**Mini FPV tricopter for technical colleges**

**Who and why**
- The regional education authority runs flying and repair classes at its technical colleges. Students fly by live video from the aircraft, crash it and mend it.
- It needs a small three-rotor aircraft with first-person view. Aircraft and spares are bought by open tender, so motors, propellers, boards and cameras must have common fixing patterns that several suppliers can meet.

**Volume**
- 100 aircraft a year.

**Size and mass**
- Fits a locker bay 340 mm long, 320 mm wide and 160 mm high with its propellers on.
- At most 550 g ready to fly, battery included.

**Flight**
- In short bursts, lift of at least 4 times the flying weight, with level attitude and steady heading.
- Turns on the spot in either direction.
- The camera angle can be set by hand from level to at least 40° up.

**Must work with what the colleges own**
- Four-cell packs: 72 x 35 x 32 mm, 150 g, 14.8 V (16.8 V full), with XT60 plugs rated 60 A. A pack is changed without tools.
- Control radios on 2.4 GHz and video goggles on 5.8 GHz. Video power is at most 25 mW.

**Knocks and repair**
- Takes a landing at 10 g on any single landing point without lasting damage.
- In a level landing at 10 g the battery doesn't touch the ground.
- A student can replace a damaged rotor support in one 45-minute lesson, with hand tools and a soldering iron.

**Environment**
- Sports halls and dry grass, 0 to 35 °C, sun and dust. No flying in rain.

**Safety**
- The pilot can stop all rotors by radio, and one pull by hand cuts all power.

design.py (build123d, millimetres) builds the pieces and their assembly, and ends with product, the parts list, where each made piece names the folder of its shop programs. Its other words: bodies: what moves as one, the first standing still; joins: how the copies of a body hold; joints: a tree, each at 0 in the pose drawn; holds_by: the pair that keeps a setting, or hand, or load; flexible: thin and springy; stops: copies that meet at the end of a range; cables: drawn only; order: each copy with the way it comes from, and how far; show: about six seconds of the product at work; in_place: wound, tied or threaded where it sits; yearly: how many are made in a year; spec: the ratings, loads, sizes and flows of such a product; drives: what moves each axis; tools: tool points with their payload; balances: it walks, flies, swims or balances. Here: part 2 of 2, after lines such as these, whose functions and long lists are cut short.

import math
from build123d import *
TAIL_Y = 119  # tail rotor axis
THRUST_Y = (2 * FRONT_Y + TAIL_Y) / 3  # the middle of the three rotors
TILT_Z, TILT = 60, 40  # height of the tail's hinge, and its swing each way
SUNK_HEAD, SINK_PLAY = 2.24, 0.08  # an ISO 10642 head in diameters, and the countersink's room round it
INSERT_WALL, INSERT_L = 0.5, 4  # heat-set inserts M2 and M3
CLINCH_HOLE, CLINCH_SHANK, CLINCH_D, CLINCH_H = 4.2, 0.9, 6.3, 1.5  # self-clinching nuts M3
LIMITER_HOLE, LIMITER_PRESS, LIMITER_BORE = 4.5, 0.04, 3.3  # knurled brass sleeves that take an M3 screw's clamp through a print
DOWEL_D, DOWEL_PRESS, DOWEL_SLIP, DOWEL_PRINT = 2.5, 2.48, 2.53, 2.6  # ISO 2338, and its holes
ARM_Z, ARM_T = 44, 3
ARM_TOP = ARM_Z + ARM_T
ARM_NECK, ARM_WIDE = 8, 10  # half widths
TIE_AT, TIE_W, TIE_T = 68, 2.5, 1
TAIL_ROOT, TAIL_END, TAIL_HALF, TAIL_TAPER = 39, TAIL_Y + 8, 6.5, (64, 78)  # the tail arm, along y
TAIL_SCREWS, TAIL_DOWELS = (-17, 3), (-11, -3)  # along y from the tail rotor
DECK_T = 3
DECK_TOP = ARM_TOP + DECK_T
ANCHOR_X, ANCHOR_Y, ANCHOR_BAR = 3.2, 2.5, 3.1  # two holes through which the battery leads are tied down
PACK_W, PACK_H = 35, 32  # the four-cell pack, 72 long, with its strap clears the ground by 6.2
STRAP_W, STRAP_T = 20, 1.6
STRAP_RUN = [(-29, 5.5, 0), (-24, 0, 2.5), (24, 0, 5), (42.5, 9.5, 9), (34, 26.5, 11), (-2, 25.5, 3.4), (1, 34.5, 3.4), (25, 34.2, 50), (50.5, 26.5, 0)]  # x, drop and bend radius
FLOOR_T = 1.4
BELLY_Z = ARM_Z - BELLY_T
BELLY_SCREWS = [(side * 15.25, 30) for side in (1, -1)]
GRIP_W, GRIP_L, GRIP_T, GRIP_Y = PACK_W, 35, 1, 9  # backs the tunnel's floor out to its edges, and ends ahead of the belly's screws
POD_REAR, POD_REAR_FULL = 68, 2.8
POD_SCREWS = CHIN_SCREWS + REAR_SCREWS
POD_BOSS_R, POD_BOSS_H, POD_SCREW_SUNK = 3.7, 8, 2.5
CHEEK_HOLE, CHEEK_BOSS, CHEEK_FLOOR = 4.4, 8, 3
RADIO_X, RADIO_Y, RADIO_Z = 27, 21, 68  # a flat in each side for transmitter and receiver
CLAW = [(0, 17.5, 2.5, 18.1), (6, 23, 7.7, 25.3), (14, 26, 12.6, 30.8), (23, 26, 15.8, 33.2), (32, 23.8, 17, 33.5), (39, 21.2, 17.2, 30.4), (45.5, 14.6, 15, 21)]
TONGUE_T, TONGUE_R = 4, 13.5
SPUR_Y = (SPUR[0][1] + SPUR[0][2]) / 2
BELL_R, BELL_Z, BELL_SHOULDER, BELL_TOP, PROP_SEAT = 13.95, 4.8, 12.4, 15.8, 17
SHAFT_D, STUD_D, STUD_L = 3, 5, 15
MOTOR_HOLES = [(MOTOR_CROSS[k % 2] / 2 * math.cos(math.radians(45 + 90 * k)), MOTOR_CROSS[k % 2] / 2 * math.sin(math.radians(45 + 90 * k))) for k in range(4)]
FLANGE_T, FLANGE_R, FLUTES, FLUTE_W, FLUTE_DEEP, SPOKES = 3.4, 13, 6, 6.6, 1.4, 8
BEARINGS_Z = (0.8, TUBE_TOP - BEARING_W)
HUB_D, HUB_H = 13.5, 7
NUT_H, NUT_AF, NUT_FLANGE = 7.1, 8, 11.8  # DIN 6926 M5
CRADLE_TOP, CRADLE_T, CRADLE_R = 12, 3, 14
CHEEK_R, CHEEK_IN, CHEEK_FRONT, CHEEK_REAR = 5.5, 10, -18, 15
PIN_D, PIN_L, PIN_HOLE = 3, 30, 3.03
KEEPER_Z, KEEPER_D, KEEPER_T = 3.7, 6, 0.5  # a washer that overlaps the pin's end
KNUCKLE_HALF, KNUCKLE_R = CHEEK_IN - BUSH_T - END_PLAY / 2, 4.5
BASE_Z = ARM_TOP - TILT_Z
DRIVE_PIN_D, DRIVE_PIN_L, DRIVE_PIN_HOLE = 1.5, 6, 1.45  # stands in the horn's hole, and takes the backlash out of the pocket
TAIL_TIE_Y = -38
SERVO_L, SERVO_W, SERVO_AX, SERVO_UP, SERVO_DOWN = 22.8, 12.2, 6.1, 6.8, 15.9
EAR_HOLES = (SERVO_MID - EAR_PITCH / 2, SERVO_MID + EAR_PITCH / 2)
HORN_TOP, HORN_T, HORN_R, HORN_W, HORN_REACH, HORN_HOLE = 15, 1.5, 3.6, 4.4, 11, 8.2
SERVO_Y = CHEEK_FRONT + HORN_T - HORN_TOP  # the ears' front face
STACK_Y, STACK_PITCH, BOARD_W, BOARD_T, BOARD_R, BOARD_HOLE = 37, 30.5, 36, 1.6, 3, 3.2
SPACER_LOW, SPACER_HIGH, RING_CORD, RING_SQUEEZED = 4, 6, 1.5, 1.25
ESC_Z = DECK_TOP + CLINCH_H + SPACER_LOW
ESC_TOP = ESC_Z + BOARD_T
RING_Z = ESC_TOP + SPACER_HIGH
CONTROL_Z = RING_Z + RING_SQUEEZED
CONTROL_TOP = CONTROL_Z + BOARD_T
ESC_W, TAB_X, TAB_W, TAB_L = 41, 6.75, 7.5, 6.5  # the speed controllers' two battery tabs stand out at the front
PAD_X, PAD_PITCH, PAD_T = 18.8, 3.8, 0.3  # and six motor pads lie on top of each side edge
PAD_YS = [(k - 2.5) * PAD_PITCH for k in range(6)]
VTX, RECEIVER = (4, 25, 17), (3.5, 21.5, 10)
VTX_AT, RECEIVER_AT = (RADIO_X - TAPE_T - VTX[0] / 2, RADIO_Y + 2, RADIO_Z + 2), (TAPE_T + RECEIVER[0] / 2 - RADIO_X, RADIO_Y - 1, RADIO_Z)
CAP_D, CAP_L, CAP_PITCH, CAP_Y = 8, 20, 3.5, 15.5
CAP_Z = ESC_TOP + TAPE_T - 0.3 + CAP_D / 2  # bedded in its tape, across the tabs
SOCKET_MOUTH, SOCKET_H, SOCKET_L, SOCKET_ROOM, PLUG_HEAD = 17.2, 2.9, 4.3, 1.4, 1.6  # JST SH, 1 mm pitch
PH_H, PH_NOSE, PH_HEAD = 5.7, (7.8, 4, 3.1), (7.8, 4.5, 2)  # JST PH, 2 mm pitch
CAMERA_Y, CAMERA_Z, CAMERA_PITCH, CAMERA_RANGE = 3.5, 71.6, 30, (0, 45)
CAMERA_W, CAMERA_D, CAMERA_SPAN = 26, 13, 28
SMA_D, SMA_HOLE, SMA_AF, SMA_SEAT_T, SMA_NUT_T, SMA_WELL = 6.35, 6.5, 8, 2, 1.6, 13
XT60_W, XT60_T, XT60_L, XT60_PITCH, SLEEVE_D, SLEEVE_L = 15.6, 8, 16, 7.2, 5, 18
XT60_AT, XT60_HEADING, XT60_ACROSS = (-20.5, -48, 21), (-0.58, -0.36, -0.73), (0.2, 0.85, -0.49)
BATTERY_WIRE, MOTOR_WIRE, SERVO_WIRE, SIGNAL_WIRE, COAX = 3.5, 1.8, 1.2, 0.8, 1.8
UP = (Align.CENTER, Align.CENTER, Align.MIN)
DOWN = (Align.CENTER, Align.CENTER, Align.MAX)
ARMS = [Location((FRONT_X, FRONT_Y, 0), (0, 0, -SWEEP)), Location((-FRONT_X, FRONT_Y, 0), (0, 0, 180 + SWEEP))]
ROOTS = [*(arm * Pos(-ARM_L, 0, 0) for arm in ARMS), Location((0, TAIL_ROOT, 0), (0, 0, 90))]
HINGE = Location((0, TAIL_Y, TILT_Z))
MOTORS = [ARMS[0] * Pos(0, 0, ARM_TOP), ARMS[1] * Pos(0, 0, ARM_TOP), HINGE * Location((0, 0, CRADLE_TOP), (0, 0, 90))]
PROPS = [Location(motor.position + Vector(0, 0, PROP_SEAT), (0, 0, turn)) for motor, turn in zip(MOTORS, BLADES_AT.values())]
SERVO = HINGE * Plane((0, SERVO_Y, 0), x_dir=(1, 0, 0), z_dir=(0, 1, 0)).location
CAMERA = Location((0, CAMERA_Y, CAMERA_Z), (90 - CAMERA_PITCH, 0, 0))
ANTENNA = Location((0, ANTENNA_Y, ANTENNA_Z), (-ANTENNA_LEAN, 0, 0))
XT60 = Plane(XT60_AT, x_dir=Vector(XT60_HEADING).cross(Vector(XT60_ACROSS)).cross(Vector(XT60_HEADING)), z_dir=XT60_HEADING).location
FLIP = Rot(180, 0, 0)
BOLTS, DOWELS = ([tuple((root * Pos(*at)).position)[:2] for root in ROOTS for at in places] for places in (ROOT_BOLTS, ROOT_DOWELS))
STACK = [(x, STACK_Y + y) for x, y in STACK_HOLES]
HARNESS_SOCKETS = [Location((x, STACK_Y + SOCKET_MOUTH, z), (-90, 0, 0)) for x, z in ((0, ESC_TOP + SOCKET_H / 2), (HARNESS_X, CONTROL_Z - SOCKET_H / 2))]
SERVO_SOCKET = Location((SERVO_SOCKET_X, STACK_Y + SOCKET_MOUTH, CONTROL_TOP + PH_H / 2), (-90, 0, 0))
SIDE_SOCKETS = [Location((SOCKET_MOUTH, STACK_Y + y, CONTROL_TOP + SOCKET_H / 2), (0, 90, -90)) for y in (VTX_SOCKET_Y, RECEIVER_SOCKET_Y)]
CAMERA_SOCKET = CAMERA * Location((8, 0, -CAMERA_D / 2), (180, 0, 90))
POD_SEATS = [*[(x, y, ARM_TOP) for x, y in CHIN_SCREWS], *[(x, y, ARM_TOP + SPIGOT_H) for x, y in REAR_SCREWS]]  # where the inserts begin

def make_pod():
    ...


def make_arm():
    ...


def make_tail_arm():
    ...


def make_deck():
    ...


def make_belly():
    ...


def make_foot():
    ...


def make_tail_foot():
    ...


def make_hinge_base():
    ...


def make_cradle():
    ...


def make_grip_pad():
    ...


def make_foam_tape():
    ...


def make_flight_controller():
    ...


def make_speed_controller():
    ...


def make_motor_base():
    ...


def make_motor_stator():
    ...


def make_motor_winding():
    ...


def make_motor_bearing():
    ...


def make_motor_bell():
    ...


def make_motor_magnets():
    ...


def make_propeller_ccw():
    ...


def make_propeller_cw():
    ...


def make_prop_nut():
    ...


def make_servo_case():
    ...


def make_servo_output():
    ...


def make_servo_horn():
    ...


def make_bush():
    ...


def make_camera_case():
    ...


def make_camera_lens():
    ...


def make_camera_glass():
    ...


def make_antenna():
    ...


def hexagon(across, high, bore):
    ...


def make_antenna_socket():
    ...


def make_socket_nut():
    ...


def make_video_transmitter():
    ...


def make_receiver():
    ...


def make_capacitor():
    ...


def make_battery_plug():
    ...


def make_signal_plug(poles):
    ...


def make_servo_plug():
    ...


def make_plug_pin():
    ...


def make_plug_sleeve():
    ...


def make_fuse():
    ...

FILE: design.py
def make_strap():
    """Its origin is on the belly plate, at its front edge."""
    plane, half = Plane.XZ, STRAP_T / 2
    with BuildPart() as strap:
        with BuildSketch(plane):
            with BuildLine():
                FilletPolyline(*[(x, half - drop) for x, drop, _ in STRAP_RUN], radius=[r for *_, r in STRAP_RUN[1:-1]])
                offset(amount=half, side=Side.BOTH)
            make_face()
        extrude(amount=STRAP_W, dir=(0, 1, 0))
        with BuildSketch(Plane(plane.from_local_coords((STRAP_RUN[-1][0] - 1, -STRAP_RUN[-1][1])))):  # the long end is cut round
            with Locations((-STRAP_W / 2, STRAP_W / 2)):
                Rectangle(STRAP_W, 2 * STRAP_W, align=(Align.MIN, Align.CENTER))
                Circle(STRAP_W / 2 + 1, mode=Mode.SUBTRACT)
        extrude(amount=4, both=True, mode=Mode.SUBTRACT)
        with BuildSketch(Plane(plane.from_local_coords((STRAP_RUN[0][0], 1.5 - STRAP_RUN[0][1])), x_dir=(0, 1, 0), z_dir=(1, 0, 0))):  # buckle
            with Locations((STRAP_W / 2, -4)):
                RectangleRounded(STRAP_W + 6, 11, 3.5)
                RectangleRounded(STRAP_W + 1, 5, 1.5, mode=Mode.SUBTRACT)
        extrude(amount=1.3, both=True)
    return strap.part


def cable_tie(corners, head_at):
    """A closed tie round the corners of a bundle that runs along z, with its head at head_at."""
    with BuildPart() as tie:
        with BuildSketch():
            bundle = Polygon(*corners, align=None, mode=Mode.PRIVATE)
            add(offset(bundle, TIE_T, mode=Mode.PRIVATE))
            add(bundle, mode=Mode.SUBTRACT)
        extrude(amount=TIE_W / 2, both=True)
        with Locations(head_at):
            Box(4.6, 3.4, 4.4, align=(Align.CENTER, Align.MIN, Align.CENTER))
    return tie.part


def make_arm_tie():
    top = ARM_T + MOTOR_WIRE + 0.2
    return cable_tie([(-ARM_WIDE, 0), (ARM_WIDE, 0), (ARM_WIDE, ARM_T), (8, top), (-8, top), (-ARM_WIDE, ARM_T)], (-4.5, top + 0.2))


def make_lead_tie():
    half, top = BATTERY_WIRE + 0.05, DECK_T + BATTERY_WIRE
    side = [(ANCHOR_BAR / 2, 0), (half, DECK_T + 0.4), (half, top - 1), (half - 1, top)]
    return cable_tie([*side, *[(-x, y) for x, y in side[::-1]]], Location((half + 0.2, DECK_T + 2.5), -90))


def make_servo_tie():
    low, top, left = BASE_Z - ARM_T, SERVO_W / 2, SERVO_AX - SERVO_L
    corners = [(-TAIL_HALF, low), (TAIL_HALF, low), (TAIL_HALF + SERVO_WIRE, 0), (SERVO_AX, top), (4, top + 2.2), (-4, top + 2.2), (left, top), (left, -top)]
    return cable_tie(corners, Location((left - 0.2, 0), 90))


def make_spacer(high):
    with BuildPart() as spacer:
        Cylinder(3, high, align=UP)
        Cylinder(1.6, high, align=UP, mode=Mode.SUBTRACT)
    return spacer.part


def make_ring():
    with BuildPart() as ring:
        Torus(1.5 + RING_CORD / 2, RING_CORD / 2)
    return ring.part


def make_insert(d):
    with BuildPart() as insert:
        Cylinder(d / 2 + INSERT_WALL, INSERT_L, align=DOWN)
        Cylinder(d / 2, INSERT_L, align=DOWN, mode=Mode.SUBTRACT)
    return insert.part


def make_lock_nut():
    with BuildPart() as nut:
        add(hexagon(5.5, 2.4, 3))
        Cylinder(2.6, 4, align=UP)
        Cylinder(1.5, 4, align=UP, mode=Mode.SUBTRACT)
    return nut.part


def make_clinch_nut():
    with BuildPart() as nut:
        Cylinder(CLINCH_D / 2, CLINCH_H, align=UP)
        Cylinder(CLINCH_HOLE / 2, CLINCH_SHANK, align=DOWN)
        Hole(1.5)
    return nut.part


def make_limiter(length):
    with BuildPart() as sleeve:
        Cylinder((LIMITER_HOLE + LIMITER_PRESS) / 2, length, align=DOWN)
        Hole(LIMITER_BORE / 2)
    return sleeve.part


def make_pin(d, length):
    with BuildPart() as pin:
        Cylinder(d / 2, length, align=UP)
        chamfer(pin.edges().filter_by(GeomType.CIRCLE), d / 10)
    return pin.part


def make_keeper():
    with BuildPart() as washer:
        Cylinder(KEEPER_D / 2, KEEPER_T, align=UP)
        Hole(1.1)
    return washer.part


def make_screw(d, length, head_d, head_h, key, domed=True):
    with BuildPart() as screw:
        with BuildSketch(Plane.XZ):
            crown = [(head_d / 2, head_h * 0.2), (head_d * 0.41, head_h * 0.62), (head_d * 0.24, head_h)] if domed else [(head_d / 2, head_h)]
            Polygon((0, -length), (d * 0.38, -length), (d / 2, d * 0.12 - length), (d / 2, 0), (head_d / 2, 0), *crown, (0, head_h), align=None)
        revolve(axis=Axis.Z)
        with BuildSketch(Plane.XY.offset(head_h)):
            RegularPolygon(key / 2, 6, major_radius=False)
        extrude(amount=-0.6 * head_h, mode=Mode.SUBTRACT)
    return screw.part


def make_button_screw(length):
    return make_screw(3, length, 5.7, 1.65, 2)


def make_countersunk_screw(d, length, key):
    with BuildPart() as screw:
        with BuildSketch(Plane.XZ):
            Polygon((0, -length), (d * 0.4, -length), (d / 2, d * 0.1 - length), (d / 2, (1 - SUNK_HEAD) * d / 2), (SUNK_HEAD * d / 2, 0), (0, 0), align=None)
        revolve(axis=Axis.Z)
        with BuildSketch():
            RegularPolygon(key / 2, 6, major_radius=False)
        extrude(amount=-0.37 * d, mode=Mode.SUBTRACT)
    return screw.part


if __name__ == "__main__":
    arm, foot, tape, nut, bush, ring, tie = make_arm(), make_foot(), make_foam_tape(), make_lock_nut(), make_bush(), make_ring(), make_arm_tie()
    base, stator, winding, bearing, bell, magnets = make_motor_base(), make_motor_stator(), make_motor_winding(), make_motor_bearing(), make_motor_bell(), make_motor_magnets()
    propeller_ccw, prop_nut, plug_pin, sleeve = make_propeller_ccw(), make_prop_nut(), make_plug_pin(), make_plug_sleeve()
    screw_6, screw_10, screw_12, screw_25 = (make_button_screw(length) for length in (6, 10, 12, 25))
    camera_screw, ear_screw = make_screw(2, 6, 3.8, 2, 1.5, False), make_screw(2, 8, 3.8, 1.6, 1.2)
    low_spacer, high_spacer, clinch_nut = make_spacer(SPACER_LOW), make_spacer(SPACER_HIGH), make_clinch_nut()
    long_limiter, short_limiter, root_dowel, tail_dowel = make_limiter(TONGUE_T), make_limiter(CRADLE_T), make_pin(DOWEL_D, 6), make_pin(DOWEL_D, 8)
    arm_bolt, pod_screw, tail_insert, pod_insert = make_countersunk_screw(3, 8, 2), make_countersunk_screw(2, 8, 1.3), make_insert(3), make_insert(2)
    plug_3, plug_8 = make_signal_plug(3), make_signal_plug(8)
    foot_seats = [place * Pos(x, y, ARM_Z) for place in ARMS for x, y in MOTOR_HOLES]
    tail_seats, belly_seats = [Pos(0, TAIL_Y + y, ARM_Z) for y in TAIL_SCREWS], [Pos(x, y, ARM_TOP) for x, y in BELLY_SCREWS]
    screwed_up = Pos(0, 0, -TONGUE_T) * FLIP
    assembly = Compound(children=[
        Pos(0, 0, BELLY_Z) * make_belly(),  # Belly plate-1
        *[place * Pos(0, 0, ARM_Z) * arm for place in ARMS],  # Arm
        ROOTS[2] * Pos(0, 0, ARM_Z) * make_tail_arm(),  # Tail arm-1
        Pos(0, 0, ARM_TOP) * make_deck(),  # Deck-1
        *[Pos(x, y, DECK_TOP) * clinch_nut for x, y in BOLTS + STACK + BELLY_SCREWS],  # Clinch nut
        *[Pos(x, y, ARM_Z) * root_dowel for x, y in DOWELS],  # Root dowel
        *[Pos(x, y, ARM_Z + SINK_PLAY / 2) * FLIP * arm_bolt for x, y in BOLTS],  # Arm bolt
        *[seat * screwed_up * screw_10 for seat in belly_seats],  # Belly screw
        *[place * foot for place in ARMS],  # Foot
        Pos(0, TAIL_Y, 0) * make_tail_foot(),  # Tail foot-1
        *[seat * long_limiter for seat in foot_seats + tail_seats + belly_seats],  # Long limiter
        *[seat * screwed_up * screw_10 for seat in foot_seats],  # Motor screw
        *[place * base for place in MOTORS],  # Motor base
        *[place * stator for place in MOTORS],  # Motor stator
        *[place * winding for place in MOTORS],  # Motor winding
        *[place * Pos(0, 0, z) * bearing for place in MOTORS for z in BEARINGS_Z],  # Motor bearing
        *[place * bell for place in MOTORS],  # Motor bell
        *[place * magnets for place in MOTORS],  # Motor magnets
        *[place * propeller_ccw for place in PROPS[::2]],  # Propeller CCW
        PROPS[1] * make_propeller_cw(),  # Propeller CW-1
        *[place * Pos(0, 0, HUB_H) * prop_nut for place in PROPS[::2]],  # Silver prop nut
        PROPS[1] * Pos(0, 0, HUB_H) * prop_nut,  # Black prop nut-1
        HINGE * make_hinge_base(),  # Hinge base-1
        *[HINGE * Pos(0, y, BASE_Z) * FLIP * tail_insert for y in TAIL_SCREWS],  # Tail insert
        *[Pos(0, TAIL_Y + y, ARM_Z + ARM_T / 2 - 4) * tail_dowel for y in TAIL_DOWELS],  # Tail dowel
        *[seat * screwed_up * screw_12 for seat in tail_seats],  # Tail screw
        *[HINGE * Location((0, side * KNUCKLE_HALF, 0), (-side * 90, 0, 0)) * bush for side in (1, -1)],  # Hinge bush
        HINGE * make_cradle(),  # Cradle-1
        HINGE * Location((0, CHEEK_REAR - 0.2, 0), (90, 0, 0)) * make_pin(PIN_D, PIN_L),  # Hinge pin-1
        HINGE * Location((0, CHEEK_REAR, KEEPER_Z), (-90, 0, 0)) * make_keeper(),  # Keeper washer-1
        HINGE * Location((0, CHEEK_REAR + KEEPER_T, KEEPER_Z), (-90, 0, 0)) * make_screw(2, 5, 3.8, 1.6, 1.2),  # Keeper screw-1
        *[MOTORS[2] * Pos(x, y, 0) * short_limiter for x, y in MOTOR_HOLES],  # Short limiter
        *[MOTORS[2] * Pos(x, y, -CRADLE_T) * FLIP * screw_6 for x, y in MOTOR_HOLES],  # Cradle screw
        SERVO * make_servo_case(),  # Servo case-1
        SERVO * make_servo_output(),  # Servo output-1
        SERVO * make_servo_horn(),  # Servo horn-1
        *[SERVO * Pos(x, 0, 0) * FLIP * ear_screw for x in EAR_HOLES],  # Servo screw
        HINGE * Location((0, CHEEK_FRONT, HORN_HOLE), (-90, 0, 0)) * make_pin(DRIVE_PIN_D, DRIVE_PIN_L),  # Drive pin-1
        HINGE * Location((0, TAIL_TIE_Y, 0), (90, 0, 0)) * make_servo_tie(),  # Servo tie-1
        *[place * Location((-TIE_AT, 0, ARM_Z), (0, 0, turn)) * Plane.YZ.location * tie for place, turn in zip(ARMS, (0, 180))],  # Arm tie
        Location((0, ANCHOR_Y, ARM_TOP), (90, 0, 0)) * make_lead_tie(),  # Lead tie-1
        *[Pos(x, y, ARM_TOP) * FLIP * screw_25 for x, y in STACK],  # Stack screw
        *[Pos(x, y, ESC_Z - SPACER_LOW) * low_spacer for x, y in STACK],  # Short spacer
        Pos(0, STACK_Y, ESC_Z) * make_speed_controller(),  # Speed controller-1
        *[Pos(x, y, ESC_TOP) * high_spacer for x, y in STACK],  # Long spacer
        *[Pos(x, y, z + RING_SQUEEZED / 2) * ring for z in (RING_Z, CONTROL_TOP) for x, y in STACK],  # Damping ring
        Pos(0, STACK_Y, CONTROL_Z) * make_flight_controller(),  # Flight controller-1
        *[Pos(x, y, CONTROL_TOP + RING_SQUEEZED) * nut for x, y in STACK],  # Stack nut
        *[place * plug_8 for place in HARNESS_SOCKETS],  # Eight-pole plug
        SIDE_SOCKETS[0] * make_signal_plug(4),  # Four-pole plug-1
        *[place * plug_3 for place in (SIDE_SOCKETS[1], CAMERA_SOCKET)],  # Three-pole plug
        SERVO_SOCKET * make_servo_plug(),  # Servo plug-1
        Location((0, CAP_Y, CAP_Z), (0, 90, 0)) * make_capacitor(),  # Capacitor-1
        *[Location((side * RADIO_X, RADIO_Y, RADIO_Z), (0, -side * 90, 0)) * tape for side in (-1, 1)],  # Foam tape
        Location((0, CAP_Y + 0.5, ESC_TOP), (0, 0, 90)) * tape,  # Foam tape-3
        Location((0, CAP_Y + 1, DECK_TOP), (0, 0, 90)) * tape,  # Foam tape-4
        Pos(RECEIVER_AT) * make_receiver(),  # Receiver-1
        Pos(VTX_AT) * make_video_transmitter(),  # Video transmitter-1
        make_pod(),  # Pod-1
        *[Pos(seat) * FLIP * pod_insert for seat in POD_SEATS],  # Pod insert
        *[Pos(x, y, BELLY_Z + POD_SCREW_SUNK + SINK_PLAY / 2) * FLIP * pod_screw for x, y in POD_SCREWS],  # Pod screw
        CAMERA * make_camera_case(),  # Camera case-1
        CAMERA * make_camera_lens(),  # Camera lens-1
        CAMERA * make_camera_glass(),  # Camera glass-1
        *[CAMERA * Location((side * (CAMERA_SPAN / 2 + CHEEK_FLOOR), 0, 0), (0, side * 90, 0)) * camera_screw for side in (1, -1)],  # Camera screw
        ANTENNA * Pos(0, 0, -SMA_SEAT_T) * make_antenna_socket(),  # Antenna socket-1
        ANTENNA * make_socket_nut(),  # Socket nut-1
        ANTENNA * make_antenna(),  # Antenna-1
        Pos(0, THRUST_Y - STRAP_W / 2, BELLY_Z + FLOOR_T) * make_strap(),  # Battery strap-1
        Pos(0, GRIP_Y, BELLY_Z - GRIP_T) * make_grip_pad(),  # Grip pad-1
        XT60 * make_battery_plug(),  # Battery plug-1
        *[XT60 * Pos(side * XT60_PITCH / 2, 0) * plug_pin for side in (1, -1)],  # Plug pin
        XT60 * Pos(-XT60_PITCH / 2, 0) * sleeve,  # Red sleeve-1
        XT60 * Pos(-XT60_PITCH / 2, 0) * make_fuse(),  # Fuse-1
        XT60 * Pos(XT60_PITCH / 2, 0) * sleeve,  # Black sleeve-1
    ])


def copies(name, first, last=None):
    """The copies 1 to first of a piece, or first to last."""
    return [f"{name}-{k}" for k in (range(first, last + 1) if last else range(1, first + 1))]


def motor_fixed(k):
    return [f"Motor base-{k}", f"Motor stator-{k}", f"Motor winding-{k}", *copies("Motor bearing", 2 * k - 1, 2 * k)]


def motor_turning(k):
    return [f"Motor bell-{k}", f"Motor magnets-{k}"]


def spot(place, *point):
    return tuple(round(v, 3) for v in (place * Pos(*point)).position)


def way(place, *direction):
    return spot(Location((0, 0, 0), place.orientation), *direction)


def put(names, side, travel=30):
    return {"put": [names] if isinstance(names, str) else names, "from": side, "travel": travel}


def lead(d, colour, *stations):
    """A wire through stations of point, direction and, if it isn't the frame, body."""
    return {"d": d, "finish": colour, "through": [[(*body, "frame")[0], point, heading] for point, heading, *body in stations]}


def motor_pad(side, k):
    """Where a lead lies on a pad of the speed controllers."""
    return side * PAD_X, STACK_Y + PAD_YS[k], ESC_TOP + PAD_T + MOTOR_WIRE / 2


def front_lead(arm, side, k):
    across = (k - 1) * (MOTOR_WIRE + 0.1)
    run = [((-8, across, 3.5), (-1, 0, -0.4)), ((-14.5, across, 2), (-1, 0, 0)), ((-40, across + 1.5, 4.6), (-1, 0.1, 0)), ((-TIE_AT, across + 4.6, 1), (-1, 0.08, 0)), ((-77, across + 5.6, 3.8), (-1, 0.3, 0.6))]
    stations = [(spot(arm, x, side * y, ARM_TOP + z), way(arm, i, side * j, h)) for (x, y, z), (i, j, h) in run]
    return lead(MOTOR_WIRE, BLACK, *stations, ((side * (23.4 + across), 17, ESC_Z + 1.5), (side * 0.1, 1, 0.25)), (motor_pad(side, k), (-side, 1, 0)))


def tail_lead(k):
    """From the right rear pads it runs between the boards, over the servo and in a slack loop to the motor."""
    x, rear = (1 - k) * (MOTOR_WIRE + 0.1), STACK_Y + BOARD_W / 2
    return lead(MOTOR_WIRE, BLACK, (motor_pad(-1, 3 + k), (1, 0, 0.05)), ((x * 0.5 - 8.9, rear, ESC_TOP + 3.3 + x), (0.25, 1, 0.1)), ((x * 1.2 - 4, POD_REAR - 1, TILT_Z + 6.9 + x * 0.4), (0.35, 1, 0.3)),
                ((x, TAIL_Y + TAIL_TIE_Y, TILT_Z + 7.2), (0, 1, 0.1)), ((x, TAIL_Y - 25, TILT_Z + 16.8), (0, 1, 0.15), "cradle"),
                (spot(MOTORS[2], -14.5, -x, 2.1), AFT, "cradle"), (spot(MOTORS[2], -8, -x, 3.5), (0, 1, 0.4), "cradle"))


def battery_lead(side, colour, sag):
    r = BATTERY_WIRE / 2
    return lead(BATTERY_WIRE, colour, ((side * (TAB_X - 1), STACK_Y - BOARD_W / 2 - 2, ESC_Z - r), (-side * 0.3, -1, 0)), ((side * (r + 0.05), ANCHOR_Y, DECK_TOP + r), FORE), *sag,
                (spot(XT60, side * XT60_PITCH / 2, 0, -SLEEVE_L), XT60_HEADING), (spot(XT60, side * XT60_PITCH / 2, 0, 0), XT60_HEADING))


def pole(socket, across, head=PLUG_HEAD):
    """Where a wire leaves the plug in that socket, and its direction."""
    return spot(socket, across, 0, head), way(socket, 0, 0, 1)


def harness_wire(across, colour):
    """From the speed controllers' socket round to the flight controller's."""
    low, high = (Vector(pole(socket, across)[0]) for socket in HARNESS_SOCKETS)
    turn = (low + high) / 2 + Vector(0, (high - low).length / 2, 0)
    return lead(SIGNAL_WIRE, colour, (tuple(low), AFT), (tuple(turn), tuple((high - low).normalized())), (tuple(high), FORE))


def module_end(at, size, end, z):
    """A point on the front (-1) or rear (1) end of a radio, and the way into it."""
    return (at[0], at[1] + end * size[1] / 2, at[2] + z), (0, -end, 0)


ABOVE, BELOW, AFT, FORE, LEFT, RIGHT = (0, 0, 1), (0, 0, -1), (0, 1, 0), (0, -1, 0), (1, 0, 0), (-1, 0, 0)
BLACK, RED, YELLOW, WHITE = "black rubber", "#e0452c rubber", "yellow plastic", "white plastic"
PAINT = "#c81e16 paint"
MOTOR = "brushless outrunner motor RS2205, 2300 KV, 16.8 V 27 A, shaft 5"
SERVO_UNIT = "digital hobby servo micro 13 g, metal gears, 5 V 0.8 A, 0.22 N m"
CAMERA_UNIT = "FPV camera 26 mm, 600 TVL, 5 V 0.1 A, with M12 lens and M2 brass inserts"
PLUG_UNIT = "XT60 plug 60 A with sleeved 14 AWG leads"
SOCKET_UNIT = "SMA bulkhead socket with RG178 lead and MMCX plug"
ROTORS = {"left rotor": ("frame", 1, "Propeller CCW-1", "Silver prop nut-1"), "right rotor": ("frame", 2, "Propeller CW-1", "Black prop nut-1"), "tail rotor": ("cradle", 3, "Propeller CCW-2", "Silver prop nut-2")}
LIMITERS = {"Foot-1": copies("Long limiter", 4), "Foot-2": copies("Long limiter", 5, 8), "Tail foot-1": copies("Long limiter", 9, 10), "Belly plate-1": copies("Long limiter", 11, 12), "Cradle-1": copies("Short limiter", 4)}
BATTERY_PLUG = ["Battery plug-1", *copies("Plug pin", 2), "Red sleeve-1", "Black sleeve-1"]
NUT_THREAD = [{"male": False, "d": STUD_D, "pitch": 0.8, "from": [0, 0, 0], "to": [0, 0, NUT_H]}]
LENS_THREAD = {"d": 12, "pitch": 0.5, "from": [0, 0, CAMERA_D / 2], "to": [0, 0, CAMERA_D / 2 + 5]}
SMA_PITCH = 0.706  # 1/4-36

product = {
    "name": "Mini FPV tricopter",
    "yearly": 100,
    "pieces": {
        "Pod": {"folder": "pod", "material": "PETG", "finish": PAINT, "inside": "black plastic"},  # printed in black, painted outside
        "Belly plate": {"folder": "belly_plate", "material": "PETG", "finish": PAINT},
        "Foot": {"folder": "foot", "material": "ASA", "finish": PAINT},  # bears the motor's heat
        "Tail foot": {"folder": "tail_foot", "material": "ASA", "finish": PAINT},
        "Hinge base": {"folder": "hinge_base", "material": "PETG", "finish": "black plastic"},
        "Cradle": {"folder": "cradle", "material": "ASA", "finish": "black plastic"},  # bears the motor's heat
        "Arm": {"folder": "arm", "material": "aluminium 7075-T6", "finish": "black anodised"},
        "Tail arm": {"folder": "tail_arm", "material": "aluminium 7075-T6", "finish": "black anodised"},
        "Deck": {"folder": "deck", "material": "aluminium 7075-T6", "finish": "black anodised"},
        "Grip pad": {"folder": "grip_pad", "material": "rubber EPDM", "finish": "black rubber"},
        "Foam tape": {"folder": "foam_tape", "material": "foam", "finish": "dark grey foam"},
        "Flight controller": {"folder": "flight_controller", "material": "FR4", "finish": "green plastic"},
        "Motor base": {"bought": MOTOR, "material": "aluminium 7075", "finish": "red anodised", "grams": 3.5,
                       "threads": [{"male": False, "d": 3, "pitch": 0.5, "from": [x, y, 0], "to": [x, y, FLANGE_T]} for x, y in MOTOR_HOLES]},
        "Motor stator": {"bought": MOTOR, "material": "silicon steel", "finish": "blackened steel", "grams": 6.4},
        "Motor winding": {"bought": MOTOR, "material": "copper", "finish": "copper", "grams": 4.6},
        "Motor bearing": {"bought": MOTOR, "material": "bearing steel", "finish": "steel", "grams": 0.8},
        "Motor bell": {"bought": MOTOR, "material": "aluminium and steel", "finish": "black anodised", "grams": 8.6,
                       "threads": [{"male": True, "d": STUD_D, "pitch": 0.8, "from": [0, 0, PROP_SEAT + 4], "to": [0, 0, PROP_SEAT + STUD_L]}]},
        "Motor magnets": {"bought": MOTOR, "material": "neodymium", "finish": "nickel", "grams": 4.3},
        "Propeller CCW": {"bought": "propeller 5 x 4 inch, three blades, anticlockwise, bore 5", "material": "PC", "finish": "#f2485a plastic", "grams": 3.8},
        "Propeller CW": {"bought": "propeller 5 x 4 inch, three blades, clockwise, bore 5", "material": "PC", "finish": "#f2485a plastic", "grams": 3.8},
        "Silver prop nut": {"bought": "flange lock nut M5, DIN 6926, bright plated", "material": "steel", "finish": "chrome", "grams": 1.8, "threads": NUT_THREAD},
        "Black prop nut": {"bought": "flange lock nut M5 left-hand, DIN 6926, black", "material": "steel", "finish": "blackened steel", "grams": 1.8, "threads": NUT_THREAD},
        "Servo case": {"bought": SERVO_UNIT, "material": "pa6, glass-filled", "finish": "black plastic", "grams": 12.3},
        "Servo output": {"bought": SERVO_UNIT, "material": "brass", "finish": "brass", "grams": 0.7},
        "Servo horn": {"bought": SERVO_UNIT, "material": "pom", "finish": "white plastic", "grams": 0.3},
        "Hinge bush": {"bought": "flanged plain bush 3 x 4.5 x 5, flange 7.5, plastic", "material": "filled pa6 with solid lubricant", "finish": "dark grey plastic", "grams": 0.09},
        "Hinge pin": {"bought": "ISO2338 3x30"},
        "Drive pin": {"bought": "ISO2338 1.5x6"},
        "Root dowel": {"bought": "ISO2338 2.5x6"},
        "Tail dowel": {"bought": "ISO2338 2.5x8"},
        "Long limiter": {"bought": "compression limiter M3 x 4, bore 3.3, for a 4.5 hole, knurled brass", "material": "brass", "finish": "brass", "grams": 0.26},
        "Short limiter": {"bought": "compression limiter M3 x 3, bore 3.3, for a 4.5 hole, knurled brass", "material": "brass", "finish": "brass", "grams": 0.2},
        "Keeper washer": {"bought": "large washer M2, 2.2 x 6 x 0.5", "material": "steel", "finish": "zinc steel", "grams": 0.1},
        "Keeper screw": {"bought": "TAPPING 2x5"},
        "Speed controller": {"bought": "four-in-one brushless speed controller board, 4 x 30 A, 16.8 V, with current sensor, battery tabs and edge pads, holes 30.5", "material": "FR4", "finish": "dark blue plastic", "grams": 11},  # one channel unused
        "Capacitor": {"bought": "low-ESR electrolytic capacitor 470 uF 35 V, 8 x 20", "material": "aluminium", "finish": "dark blue plastic", "grams": 1.6},
        "Receiver": {"bought": "radio receiver module 2.4 GHz with chip antenna, SBUS, 5 V 0.03 A", "material": "FR4", "finish": "dark grey plastic", "grams": 1.6},
        "Video transmitter": {"bought": "video transmitter module 5.8 GHz 25 mW, 7 to 24 V 0.1 A, with 5 V camera output", "material": "FR4", "finish": "dark grey plastic", "grams": 5},
        "Camera case": {"bought": CAMERA_UNIT, "material": "ABS", "finish": "black plastic", "grams": 8,
                        "threads": [{"male": False, "d": 2, "pitch": 0.4, "from": [side * CAMERA_SPAN / 2, 0, 0], "to": [side * (CAMERA_SPAN / 2 - 4), 0, 0]} for side in (1, -1)] + [{"male": False, **LENS_THREAD}]},
        "Camera lens": {"bought": CAMERA_UNIT, "material": "aluminium", "finish": "grey anodised", "grams": 3.5, "threads": [{"male": True, **LENS_THREAD}]},
        "Camera glass": {"bought": CAMERA_UNIT, "material": "glass", "finish": "#141a38 paint", "grams": 0.5},
        "Antenna": {"bought": "mushroom antenna 5.8 GHz, circularly polarised, SMA plug", "material": "ABS", "finish": PAINT, "grams": 11,
                    "threads": [{"male": False, "d": SMA_D, "pitch": SMA_PITCH, "from": [0, 0, SMA_NUT_T + 0.4], "to": [0, 0, 7]}]},
        "Antenna socket": {"bought": SOCKET_UNIT, "material": "brass", "finish": "gold", "grams": 2.6,
                           "threads": [{"male": True, "d": SMA_D, "pitch": SMA_PITCH, "from": [0, 0, 1], "to": [0, 0, SMA_SEAT_T + 7]}]},
        "Socket nut": {"bought": "SMA panel nut 1/4-36", "material": "brass", "finish": "gold", "grams": 0.3,
                       "threads": [{"male": False, "d": SMA_D, "pitch": SMA_PITCH, "from": [0, 0, 0], "to": [0, 0, SMA_NUT_T]}]},
        "Battery strap": {"bought": "hook-and-loop battery strap 20 x 200 with buckle", "material": "fabric", "finish": "black fabric", "grams": 4, "flexible": True},
        "Battery plug": {"bought": PLUG_UNIT, "material": "PA6", "finish": "#f0b429 plastic", "grams": 1.4},
        "Plug pin": {"bought": PLUG_UNIT, "material": "brass", "finish": "gold", "grams": 1},
        "Red sleeve": {"bought": PLUG_UNIT, "material": "polyolefin", "finish": "#e0452c plastic", "grams": 0.1},
        "Fuse": {"bought": "block fuse 60 A, 32 V or more, breaks 1000 A, with shrink sleeve", "material": "ceramic and polyolefin", "finish": "#e0452c plastic", "grams": 3},
        "Black sleeve": {"bought": PLUG_UNIT, "material": "polyolefin", "finish": "black plastic", "grams": 0.1},
        "Eight-pole plug": {"bought": "keyed plug JST SH, 8 poles, 1 mm pitch, 1 A", "material": "pa66", "finish": "white plastic", "grams": 0.09},
        "Servo plug": {"bought": "keyed plug JST PH, 3 poles, 2 mm pitch, 2 A", "material": "pa66", "finish": "white plastic", "grams": 0.15},
        "Four-pole plug": {"bought": "keyed plug JST SH, 4 poles, 1 mm pitch, 1 A", "material": "pa66", "finish": "white plastic", "grams": 0.05},  # one pole empty
        "Three-pole plug": {"bought": "keyed plug JST SH, 3 poles, 1 mm pitch, 1 A", "material": "pa66", "finish": "white plastic", "grams": 0.04},
        "Arm tie": {"bought": "cable tie 2.5 x 100, nylon, 80 N", "material": "pa66", "finish": "black plastic", "grams": 0.2, "flexible": True},
        "Lead tie": {"bought": "cable tie 2.5 x 60, nylon, 80 N", "material": "pa66", "finish": "black plastic", "grams": 0.1, "flexible": True},
        "Servo tie": {"bought": "cable tie 2.5 x 160, nylon, 80 N", "material": "pa66", "finish": "black plastic", "grams": 0.3, "flexible": True},
        "Long spacer": {"bought": "round spacer M3 x 6, bore 3.2, outside 6, nylon", "material": "pa6", "finish": "natural white nylon", "grams": 0.14},
        "Short spacer": {"bought": "round spacer M3 x 4, bore 3.2, outside 6, nylon", "material": "pa6", "finish": "natural white nylon", "grams": 0.09},
        "Damping ring": {"bought": "ORING 3x1.5"},
        "Arm bolt": {"bought": "ISO10642 M3x8 with locking patch"},
        "Clinch nut": {"bought": "CLINCH M3"},
        "Belly screw": {"bought": "ISO7380 M3x10 with locking patch"},
        "Motor screw": {"bought": "ISO7380 M3x10 with locking patch"},
        "Cradle screw": {"bought": "ISO7380 M3x6 with locking patch"},
        "Tail screw": {"bought": "ISO7380 M3x12 with locking patch"},
        "Tail insert": {"bought": "INSERT M3x4"},
        "Pod screw": {"bought": "ISO10642 M2x8 with locking patch"},
        "Pod insert": {"bought": "INSERT M2x4"},
        "Stack screw": {"bought": "ISO7380 M3x25 with locking patch"},
        "Stack nut": {"bought": "ISO10511 M3"},
        "Camera screw": {"bought": "ISO4762 M2x6 with locking patch"},
        "Servo screw": {"bought": "TAPPING 2x8"},
    },
    "bodies": {
        "frame": ["Belly plate-1"],
        "cradle": ["Cradle-1", "Hinge pin-1", "Keeper washer-1", "Keeper screw-1", "Servo output-1", "Servo horn-1", "Drive pin-1", *copies("Short limiter", 4), *copies("Cradle screw", 4), *motor_fixed(3)],
        **{name: [*motor_turning(k), prop, nut] for name, (_, k, prop, nut) in ROTORS.items()},
        "camera": ["Camera case-1", "Camera lens-1", "Camera glass-1", "Three-pole plug-2", *copies("Camera screw", 2)],
    },

    "joins": [
        *[[insert, "Pod-1", "press"] for insert in copies("Pod insert", 4)],  # knurled and melted in
        *[[insert, "Hinge base-1", "press"] for insert in copies("Tail insert", 2)],  # knurled and melted in
        *[[bush, "Hinge base-1", "press"] for bush in copies("Hinge bush", 2)],
        *[[piece, "Deck-1", "press"] for piece in copies("Clinch nut", 12) + copies("Root dowel", 6)],
        *[[dowel, "Tail arm-1", "press"] for dowel in copies("Tail dowel", 2)],
        *[[limiter, piece, "press"] for piece, limiters in LIMITERS.items() for limiter in limiters],
        ["Drive pin-1", "Cradle-1", "press"],
        ["Camera glass-1", "Camera lens-1", "glue"],
        *[[pin, "Battery plug-1", "glue"] for pin in copies("Plug pin", 2)],  # moulded in
        ["Fuse-1", "Red sleeve-1", "glue"],  # soldered into the lead and shrunk tight
        ["Foam tape-1", "Pod-1", "glue"], ["Foam tape-1", "Receiver-1", "glue"],
        ["Foam tape-2", "Pod-1", "glue"], ["Foam tape-2", "Video transmitter-1", "glue"],
        ["Foam tape-3", "Speed controller-1", "glue"], ["Foam tape-3", "Capacitor-1", "glue"],
        ["Foam tape-4", "Deck-1", "glue"],  # insulates the deck under the battery leads' solder
        ["Grip pad-1", "Belly plate-1", "glue"],
        ["Battery strap-1", "Belly plate-1", "tie"],  # only threaded round the plate, where it slides until it is closed round the pack
        ["Arm tie-1", "Arm-1", "tie"], ["Arm tie-2", "Arm-2", "tie"], ["Servo tie-1", "Tail arm-1", "tie"], ["Lead tie-1", "Deck-1", "tie"],
    ],
    "joints": [
        {"name": "tail tilt", "type": "hinge", "on": "frame", "moves": "cradle", "at": spot(HINGE, 0, 0, 0), "axis": AFT, "range": [-TILT, TILT]},
        *[{"name": name, "type": "hinge", "on": on, "moves": name, "at": spot(MOTORS[k - 1], 0, 0, 0), "axis": ABOVE} for name, (on, k, *_) in ROTORS.items()],
        {"name": "camera pitch", "type": "hinge", "on": "frame", "moves": "camera", "at": spot(CAMERA, 0, 0, 0), "axis": RIGHT,
         "range": [end - CAMERA_PITCH for end in CAMERA_RANGE], "holds_by": ["Camera case-1", "Pod-1"]},
    ],
    "stops": [{"joint": "camera pitch", "at": end - CAMERA_PITCH, "between": ["Camera case-1", "Pod-1"]} for end in CAMERA_RANGE],
    "drives": [
        # 2300 KV is 4.15 mN m an ampere: 17 A steady, 27 A at most, 26,000 rpm under the propeller's load
        *[{"joint": name, "by": [f"Motor stator-{k}", f"Motor bell-{k}"], "rated": 0.07, "peak": 0.11, "speed": 26000 * 6} for name, (_, k, *_) in ROTORS.items()],
        {"joint": "tail tilt", "by": ["Servo case-1", "Servo output-1"], "rated": 0.07, "peak": 0.22, "speed": 600},
    ],
    # The four-cell pack isn't fitted. Centred in its strap it leaves the tail rotor 39% of the weight; slid 10 forward, 37%.
    "tools": [{"on": "Belly plate-1", "at": [0, THRUST_Y, BELLY_Z - GRIP_T - PACK_H / 2], "payload_kg": 0.15}],
    "balances": True,
    # Rails
    #   Battery, 14.8 V (16.8 full), 60 A at most: XT60 plug, 14 AWG leads tied to the deck and soldered under the speed controllers' tabs, with the capacitor across them.
    #     Three of their 30 A channels each feed one motor by three 20 AWG leads, sense its back voltage and brake it. A motor takes up to 27 A;
    #     the flight controller reads their current sensor and trims all throttles so that the sum stays within the plug's 60 A.
    #     A 60 A fuse in the red lead, right behind the plug, opens on a short; the buzzer warns of a low pack.
    #   Battery, 0.6 A, by the eight-wire lead (1 A a contact; it also takes the throttles and the current signal) to the flight controller, which has:
    #     5 V, 2 A converter for the servo alone (0.8 A at stall), through a resettable fuse of 1.1 A and a 2 A plug, with its pulse;
    #     5 V, 0.3 A from a second converter or from USB, each behind its own diode: receiver (0.03 A, with SBUS), buzzer (0.15 A) and the 3.3 V regulator;
    #     3.3 V, 0.1 A: processor and gyroscope;
    #     battery volts, through a resettable fuse of 0.5 A, for the video transmitter (0.1 A), on the only four-pole plug: the three-pole ones carry 5 V.
    #   5 V, 0.1 A, from the video transmitter: camera, by three wires with the video. A coaxial lead goes on to the antenna socket.
    #   Stop: the radio's arming switch, or loss of signal, stops the motors; pulling the XT60 plug cuts everything.
    "cables": [
        battery_lead(-1, RED, [((-3.8, -9, 48.7), (-0.3, -0.7, -0.65)), ((-6, -18, 42.8), (-0.1, -0.95, -0.3)), ((-6.2, -33, 41.8), FORE)]),
        battery_lead(1, BLACK, [((2, -9, 48.7), (0.05, -0.75, -0.65)), ((1.8, -17, 42), (-0.1, -0.82, -0.52))]),
        *[front_lead(arm, side, k) for arm, side in zip(ARMS, (1, -1)) for k in range(3)],
        *[tail_lead(k) for k in range(3)],
        *[harness_wire(k - 3.5, colour) for k, colour in enumerate((RED, BLACK, YELLOW, *[WHITE] * 5))],
        *[lead(SERVO_WIRE, colour, pole(SERVO_SOCKET, 2 * k, PH_HEAD[2]), ((5.6 + k * 0.6, POD_REAR - 2.5, TILT_Z + 4.2 + k * 1.3), (0.6, 1, -0.7)), ((7.2, POD_REAR + 4, TILT_Z + 0.8 + k * 1.3), (0, 1, -0.25)),
               ((SERVO_AX + SERVO_WIRE / 2, TAIL_Y + SERVO_Y - SERVO_DOWN + 6, TILT_Z + k * 1.3), AFT)) for k, colour in zip((-1, 0, 1), (BLACK, RED, YELLOW))],
        # The two radios' leads lie in loops, so that the pod lifts off far enough to unplug them.
        *[lead(SIGNAL_WIRE, colour, pole(SIDE_SOCKETS[0], 0.5 - k), ((22, 43 + k, 71), ABOVE), ((16, 44 + k, 75.5 - k / 2), RIGHT), ((10, 38, 73 - k), FORE), ((14, 34, 73 - k), LEFT), ((17.5, 37, 73.5 - k), (0.1, 1, 0.1)),
               ((21, 39.8, 75.5 - k), (1, -0.1, 0.3)), module_end(VTX_AT, VTX, 1, 6 - k)) for k, colour in zip((-1, 0, 1), (BLACK, RED, WHITE))],
        *[lead(SIGNAL_WIRE, colour, pole(SIDE_SOCKETS[1], -k), ((21.5, 32 + k, 70.2), ABOVE), ((17, 29 + k, 75.5), (-1, -0.4, 0.4)), ((0, 24 + k, 81), RIGHT), ((-13, 31 + k / 2, 76.5 + k), (-0.6, 0.7, -0.4)),
               ((-20, 36, 72.5 + k), (-1, 0, -0.4)), module_end(RECEIVER_AT, RECEIVER, 1, 3 + k)) for k, colour in zip((-1, 0, 1), (BLACK, RED, WHITE))],
        *[lead(SIGNAL_WIRE, colour, (*pole(CAMERA_SOCKET, -k), "camera"), ((13, 15 + k / 2, 67.5 + k), LEFT), ((17.5, 11, 64.5 + k), (0.2, -1, -0.4)), ((21, 7.4, 63.5 + k), LEFT),
               module_end(VTX_AT, VTX, -1, k - 6.5)) for k, colour in zip((-1, 0, 1), (BLACK, RED, YELLOW))],
        lead(COAX, "#b08050 plastic", (spot(ANTENNA, 2.5, 0, -SMA_SEAT_T - 3.8), LEFT), ((9.5, 32.5, 80), (0.35, -1, 0.35)), ((16, 23, 83), (1, -0.5, 0)), ((VTX_AT[0] - 1, 21, VTX_AT[2] + VTX[2] / 2), (0.5, 0, -1))),
        lead(0.6, "tin", ((CAP_L / 2, CAP_Y - CAP_PITCH / 2, CAP_Z), LEFT), ((CAP_L / 2 + 2.1, CAP_Y - CAP_PITCH / 2, CAP_Z - 2.2), BELOW), ((TAB_X + 2.7, CAP_Y - CAP_PITCH / 2, ESC_TOP + 0.3), RIGHT)),
        lead(SIGNAL_WIRE, RED, ((CAP_L / 2, CAP_Y + CAP_PITCH / 2, CAP_Z), LEFT), ((CAP_L / 2 + 2.7, CAP_Y + 3.2, CAP_Z - 1.7), (0.2, 0.6, -0.7)), ((CAP_L / 2, CAP_Y + 5.6, ESC_TOP + 0.5), (-1, 0.2, 0)),
             ((-TAB_X, CAP_Y + 4.8, ESC_TOP + 1.5), (-1, -0.1, 0)), ((-TAB_X - 3, CAP_Y + 2.2, ESC_TOP + 0.4), (-0.5, -1, -0.4))),
    ],
    "order": [
        {"put": ["Deck-1"]},
        put(copies("Clinch nut", 12) + copies("Root dowel", 6), ABOVE),
        put(copies("Stack screw", 4), BELOW, 40),
        put(copies("Arm", 2), BELOW),
        {"group": "tail arm", "steps": [{"put": ["Tail arm-1"]}, put(copies("Tail dowel", 2), ABOVE)]},
        put("@tail arm", BELOW),
        put(copies("Arm bolt", 6), BELOW),
        *[{"group": piece, "steps": [{"put": [piece]}, put(limiters, ABOVE)]} for piece, limiters in LIMITERS.items()],
        *[step for k in (1, 2) for step in (put(f"@Foot-{k}", BELOW), put(motor_fixed(k) + motor_turning(k), ABOVE), put(copies("Motor screw", 4 * k - 3, 4 * k), BELOW, 50))],
        {"group": "tail", "steps": [
            {"put": ["Hinge base-1"]},
            put(copies("Tail insert", 2), BELOW),
            put("Hinge bush-1", AFT),
            put("Hinge bush-2", FORE, 10),
            {"group": "cradle", "steps": [{"put": ["@Cradle-1"]}, put("Drive pin-1", FORE), put(motor_fixed(3) + motor_turning(3), ABOVE), put(copies("Cradle screw", 4), BELOW)]},
            put("@cradle", ABOVE),
            put("Hinge pin-1", AFT, 45),
            put("Keeper washer-1", AFT),
            put("Keeper screw-1", AFT),
            put(["Servo case-1", "Servo output-1", "Servo horn-1"], FORE, 40),
            put(copies("Servo screw", 2), FORE)]},
        put("@tail", ABOVE),
        put("@Tail foot-1", BELOW),
        put(copies("Tail screw", 2), BELOW, 50),
        put([*copies("Short spacer", 4), "Foam tape-4"], ABOVE),
        # The battery leads and the capacitor are soldered to the tabs on the bench; the motors' leads from above, before the flight controller goes on.
        {"group": "power", "steps": [{"put": ["Speed controller-1"]}, put(BATTERY_PLUG, FORE), put("Fuse-1", way(XT60, 0, 0, -1)), put("Foam tape-3", ABOVE), put("Capacitor-1", ABOVE)]},
        put("@power", ABOVE),
        {"put": [*copies("Arm tie", 2), "Servo tie-1", "Lead tie-1"], "in_place": "tied"},
        put(copies("Long spacer", 4), ABOVE),
        put(copies("Damping ring", 4), ABOVE),
        put("Flight controller-1", ABOVE),
        put(copies("Damping ring", 5, 8), ABOVE),
        put(copies("Stack nut", 4), ABOVE),
        put([*copies("Eight-pole plug", 2), "Servo plug-1"], AFT, 8),
        put("@Belly plate-1", BELOW),
        put(copies("Belly screw", 2), BELOW),
        put("Grip pad-1", BELOW),
        {"group": "pod", "steps": [
            {"put": ["Pod-1"]},
            put(copies("Pod insert", 4), BELOW),
            put("Antenna socket-1", way(ANTENNA, 0, 0, -1), 50),
            put("Socket nut-1", way(ANTENNA, 0, 0, 1)),
            {"put": ["Camera case-1", "Camera lens-1", "Camera glass-1"], "path": [way(CAMERA, 0, 0, -14), (0, 0, -50)]},
            put("Camera screw-1", LEFT),
            put("Camera screw-2", RIGHT),
            *[{"put": [piece], "path": [(inward, 0, 0), (0, 0, -50)]} for piece, inward in (("Foam tape-1", 3), ("Receiver-1", 3), ("Foam tape-2", -3), ("Video transmitter-1", -3))],
            {"put": ["Three-pole plug-2"], "path": [way(CAMERA_SOCKET, 0, 0, 6), (0, 0, -40)]}]},
        put(["Four-pole plug-1", "Three-pole plug-1"], LEFT, 15),
        put("@pod", ABOVE, 50),
        put(copies("Pod screw", 4), BELOW),
        put([prop for _, _, prop, _ in ROTORS.values()], ABOVE),
        put([nut for *_, nut in ROTORS.values()], ABOVE),
        put("Antenna-1", way(ANTENNA, 0, 0, 1)),
        {"put": ["Battery strap-1"], "in_place": "threaded"},
    ],
    "show": [
        {"move": {"camera pitch": -12}, "seconds": 0.7},
        {"move": {"camera pitch": 0, "left rotor": 360, "right rotor": -360, "tail rotor": 360}, "seconds": 1.1},
        {"move": {"left rotor": 1440, "right rotor": -1440, "tail rotor": 1440, "tail tilt": TILT}, "seconds": 1.2, "steady": True},
        {"move": {"left rotor": 3240, "right rotor": -3240, "tail rotor": 3240, "tail tilt": -TILT}, "seconds": 2, "steady": True},
        {"move": {"left rotor": 4320, "right rotor": -4320, "tail rotor": 4320, "tail tilt": 0}, "seconds": 1.2, "steady": True},
    ],
    "spec": {
        "grams": 340,
        "volts": 14.8,
        "loads": [
            *[{"on": f"Motor base-{k}", "newtons": 9.5, "way": ABOVE} for k in (1, 2, 3)],  # full thrust
            *[{"on": f"Foot-{k}", "newtons": 48, "way": ABOVE, "at": spot(arm, CLAW[0][1], 0, 0)} for k, arm in enumerate(ARMS, 1)],  # a landing at 10 g on one foot
            {"on": "Tail foot-1", "newtons": 48, "way": ABOVE, "at": [0, TAIL_Y + SPUR_Y, 0]},
            {"on": "Belly plate-1", "newtons": 15, "way": BELOW, "at": [0, THRUST_Y, BELLY_Z]},  # the pack in that landing
        ],
    },
}
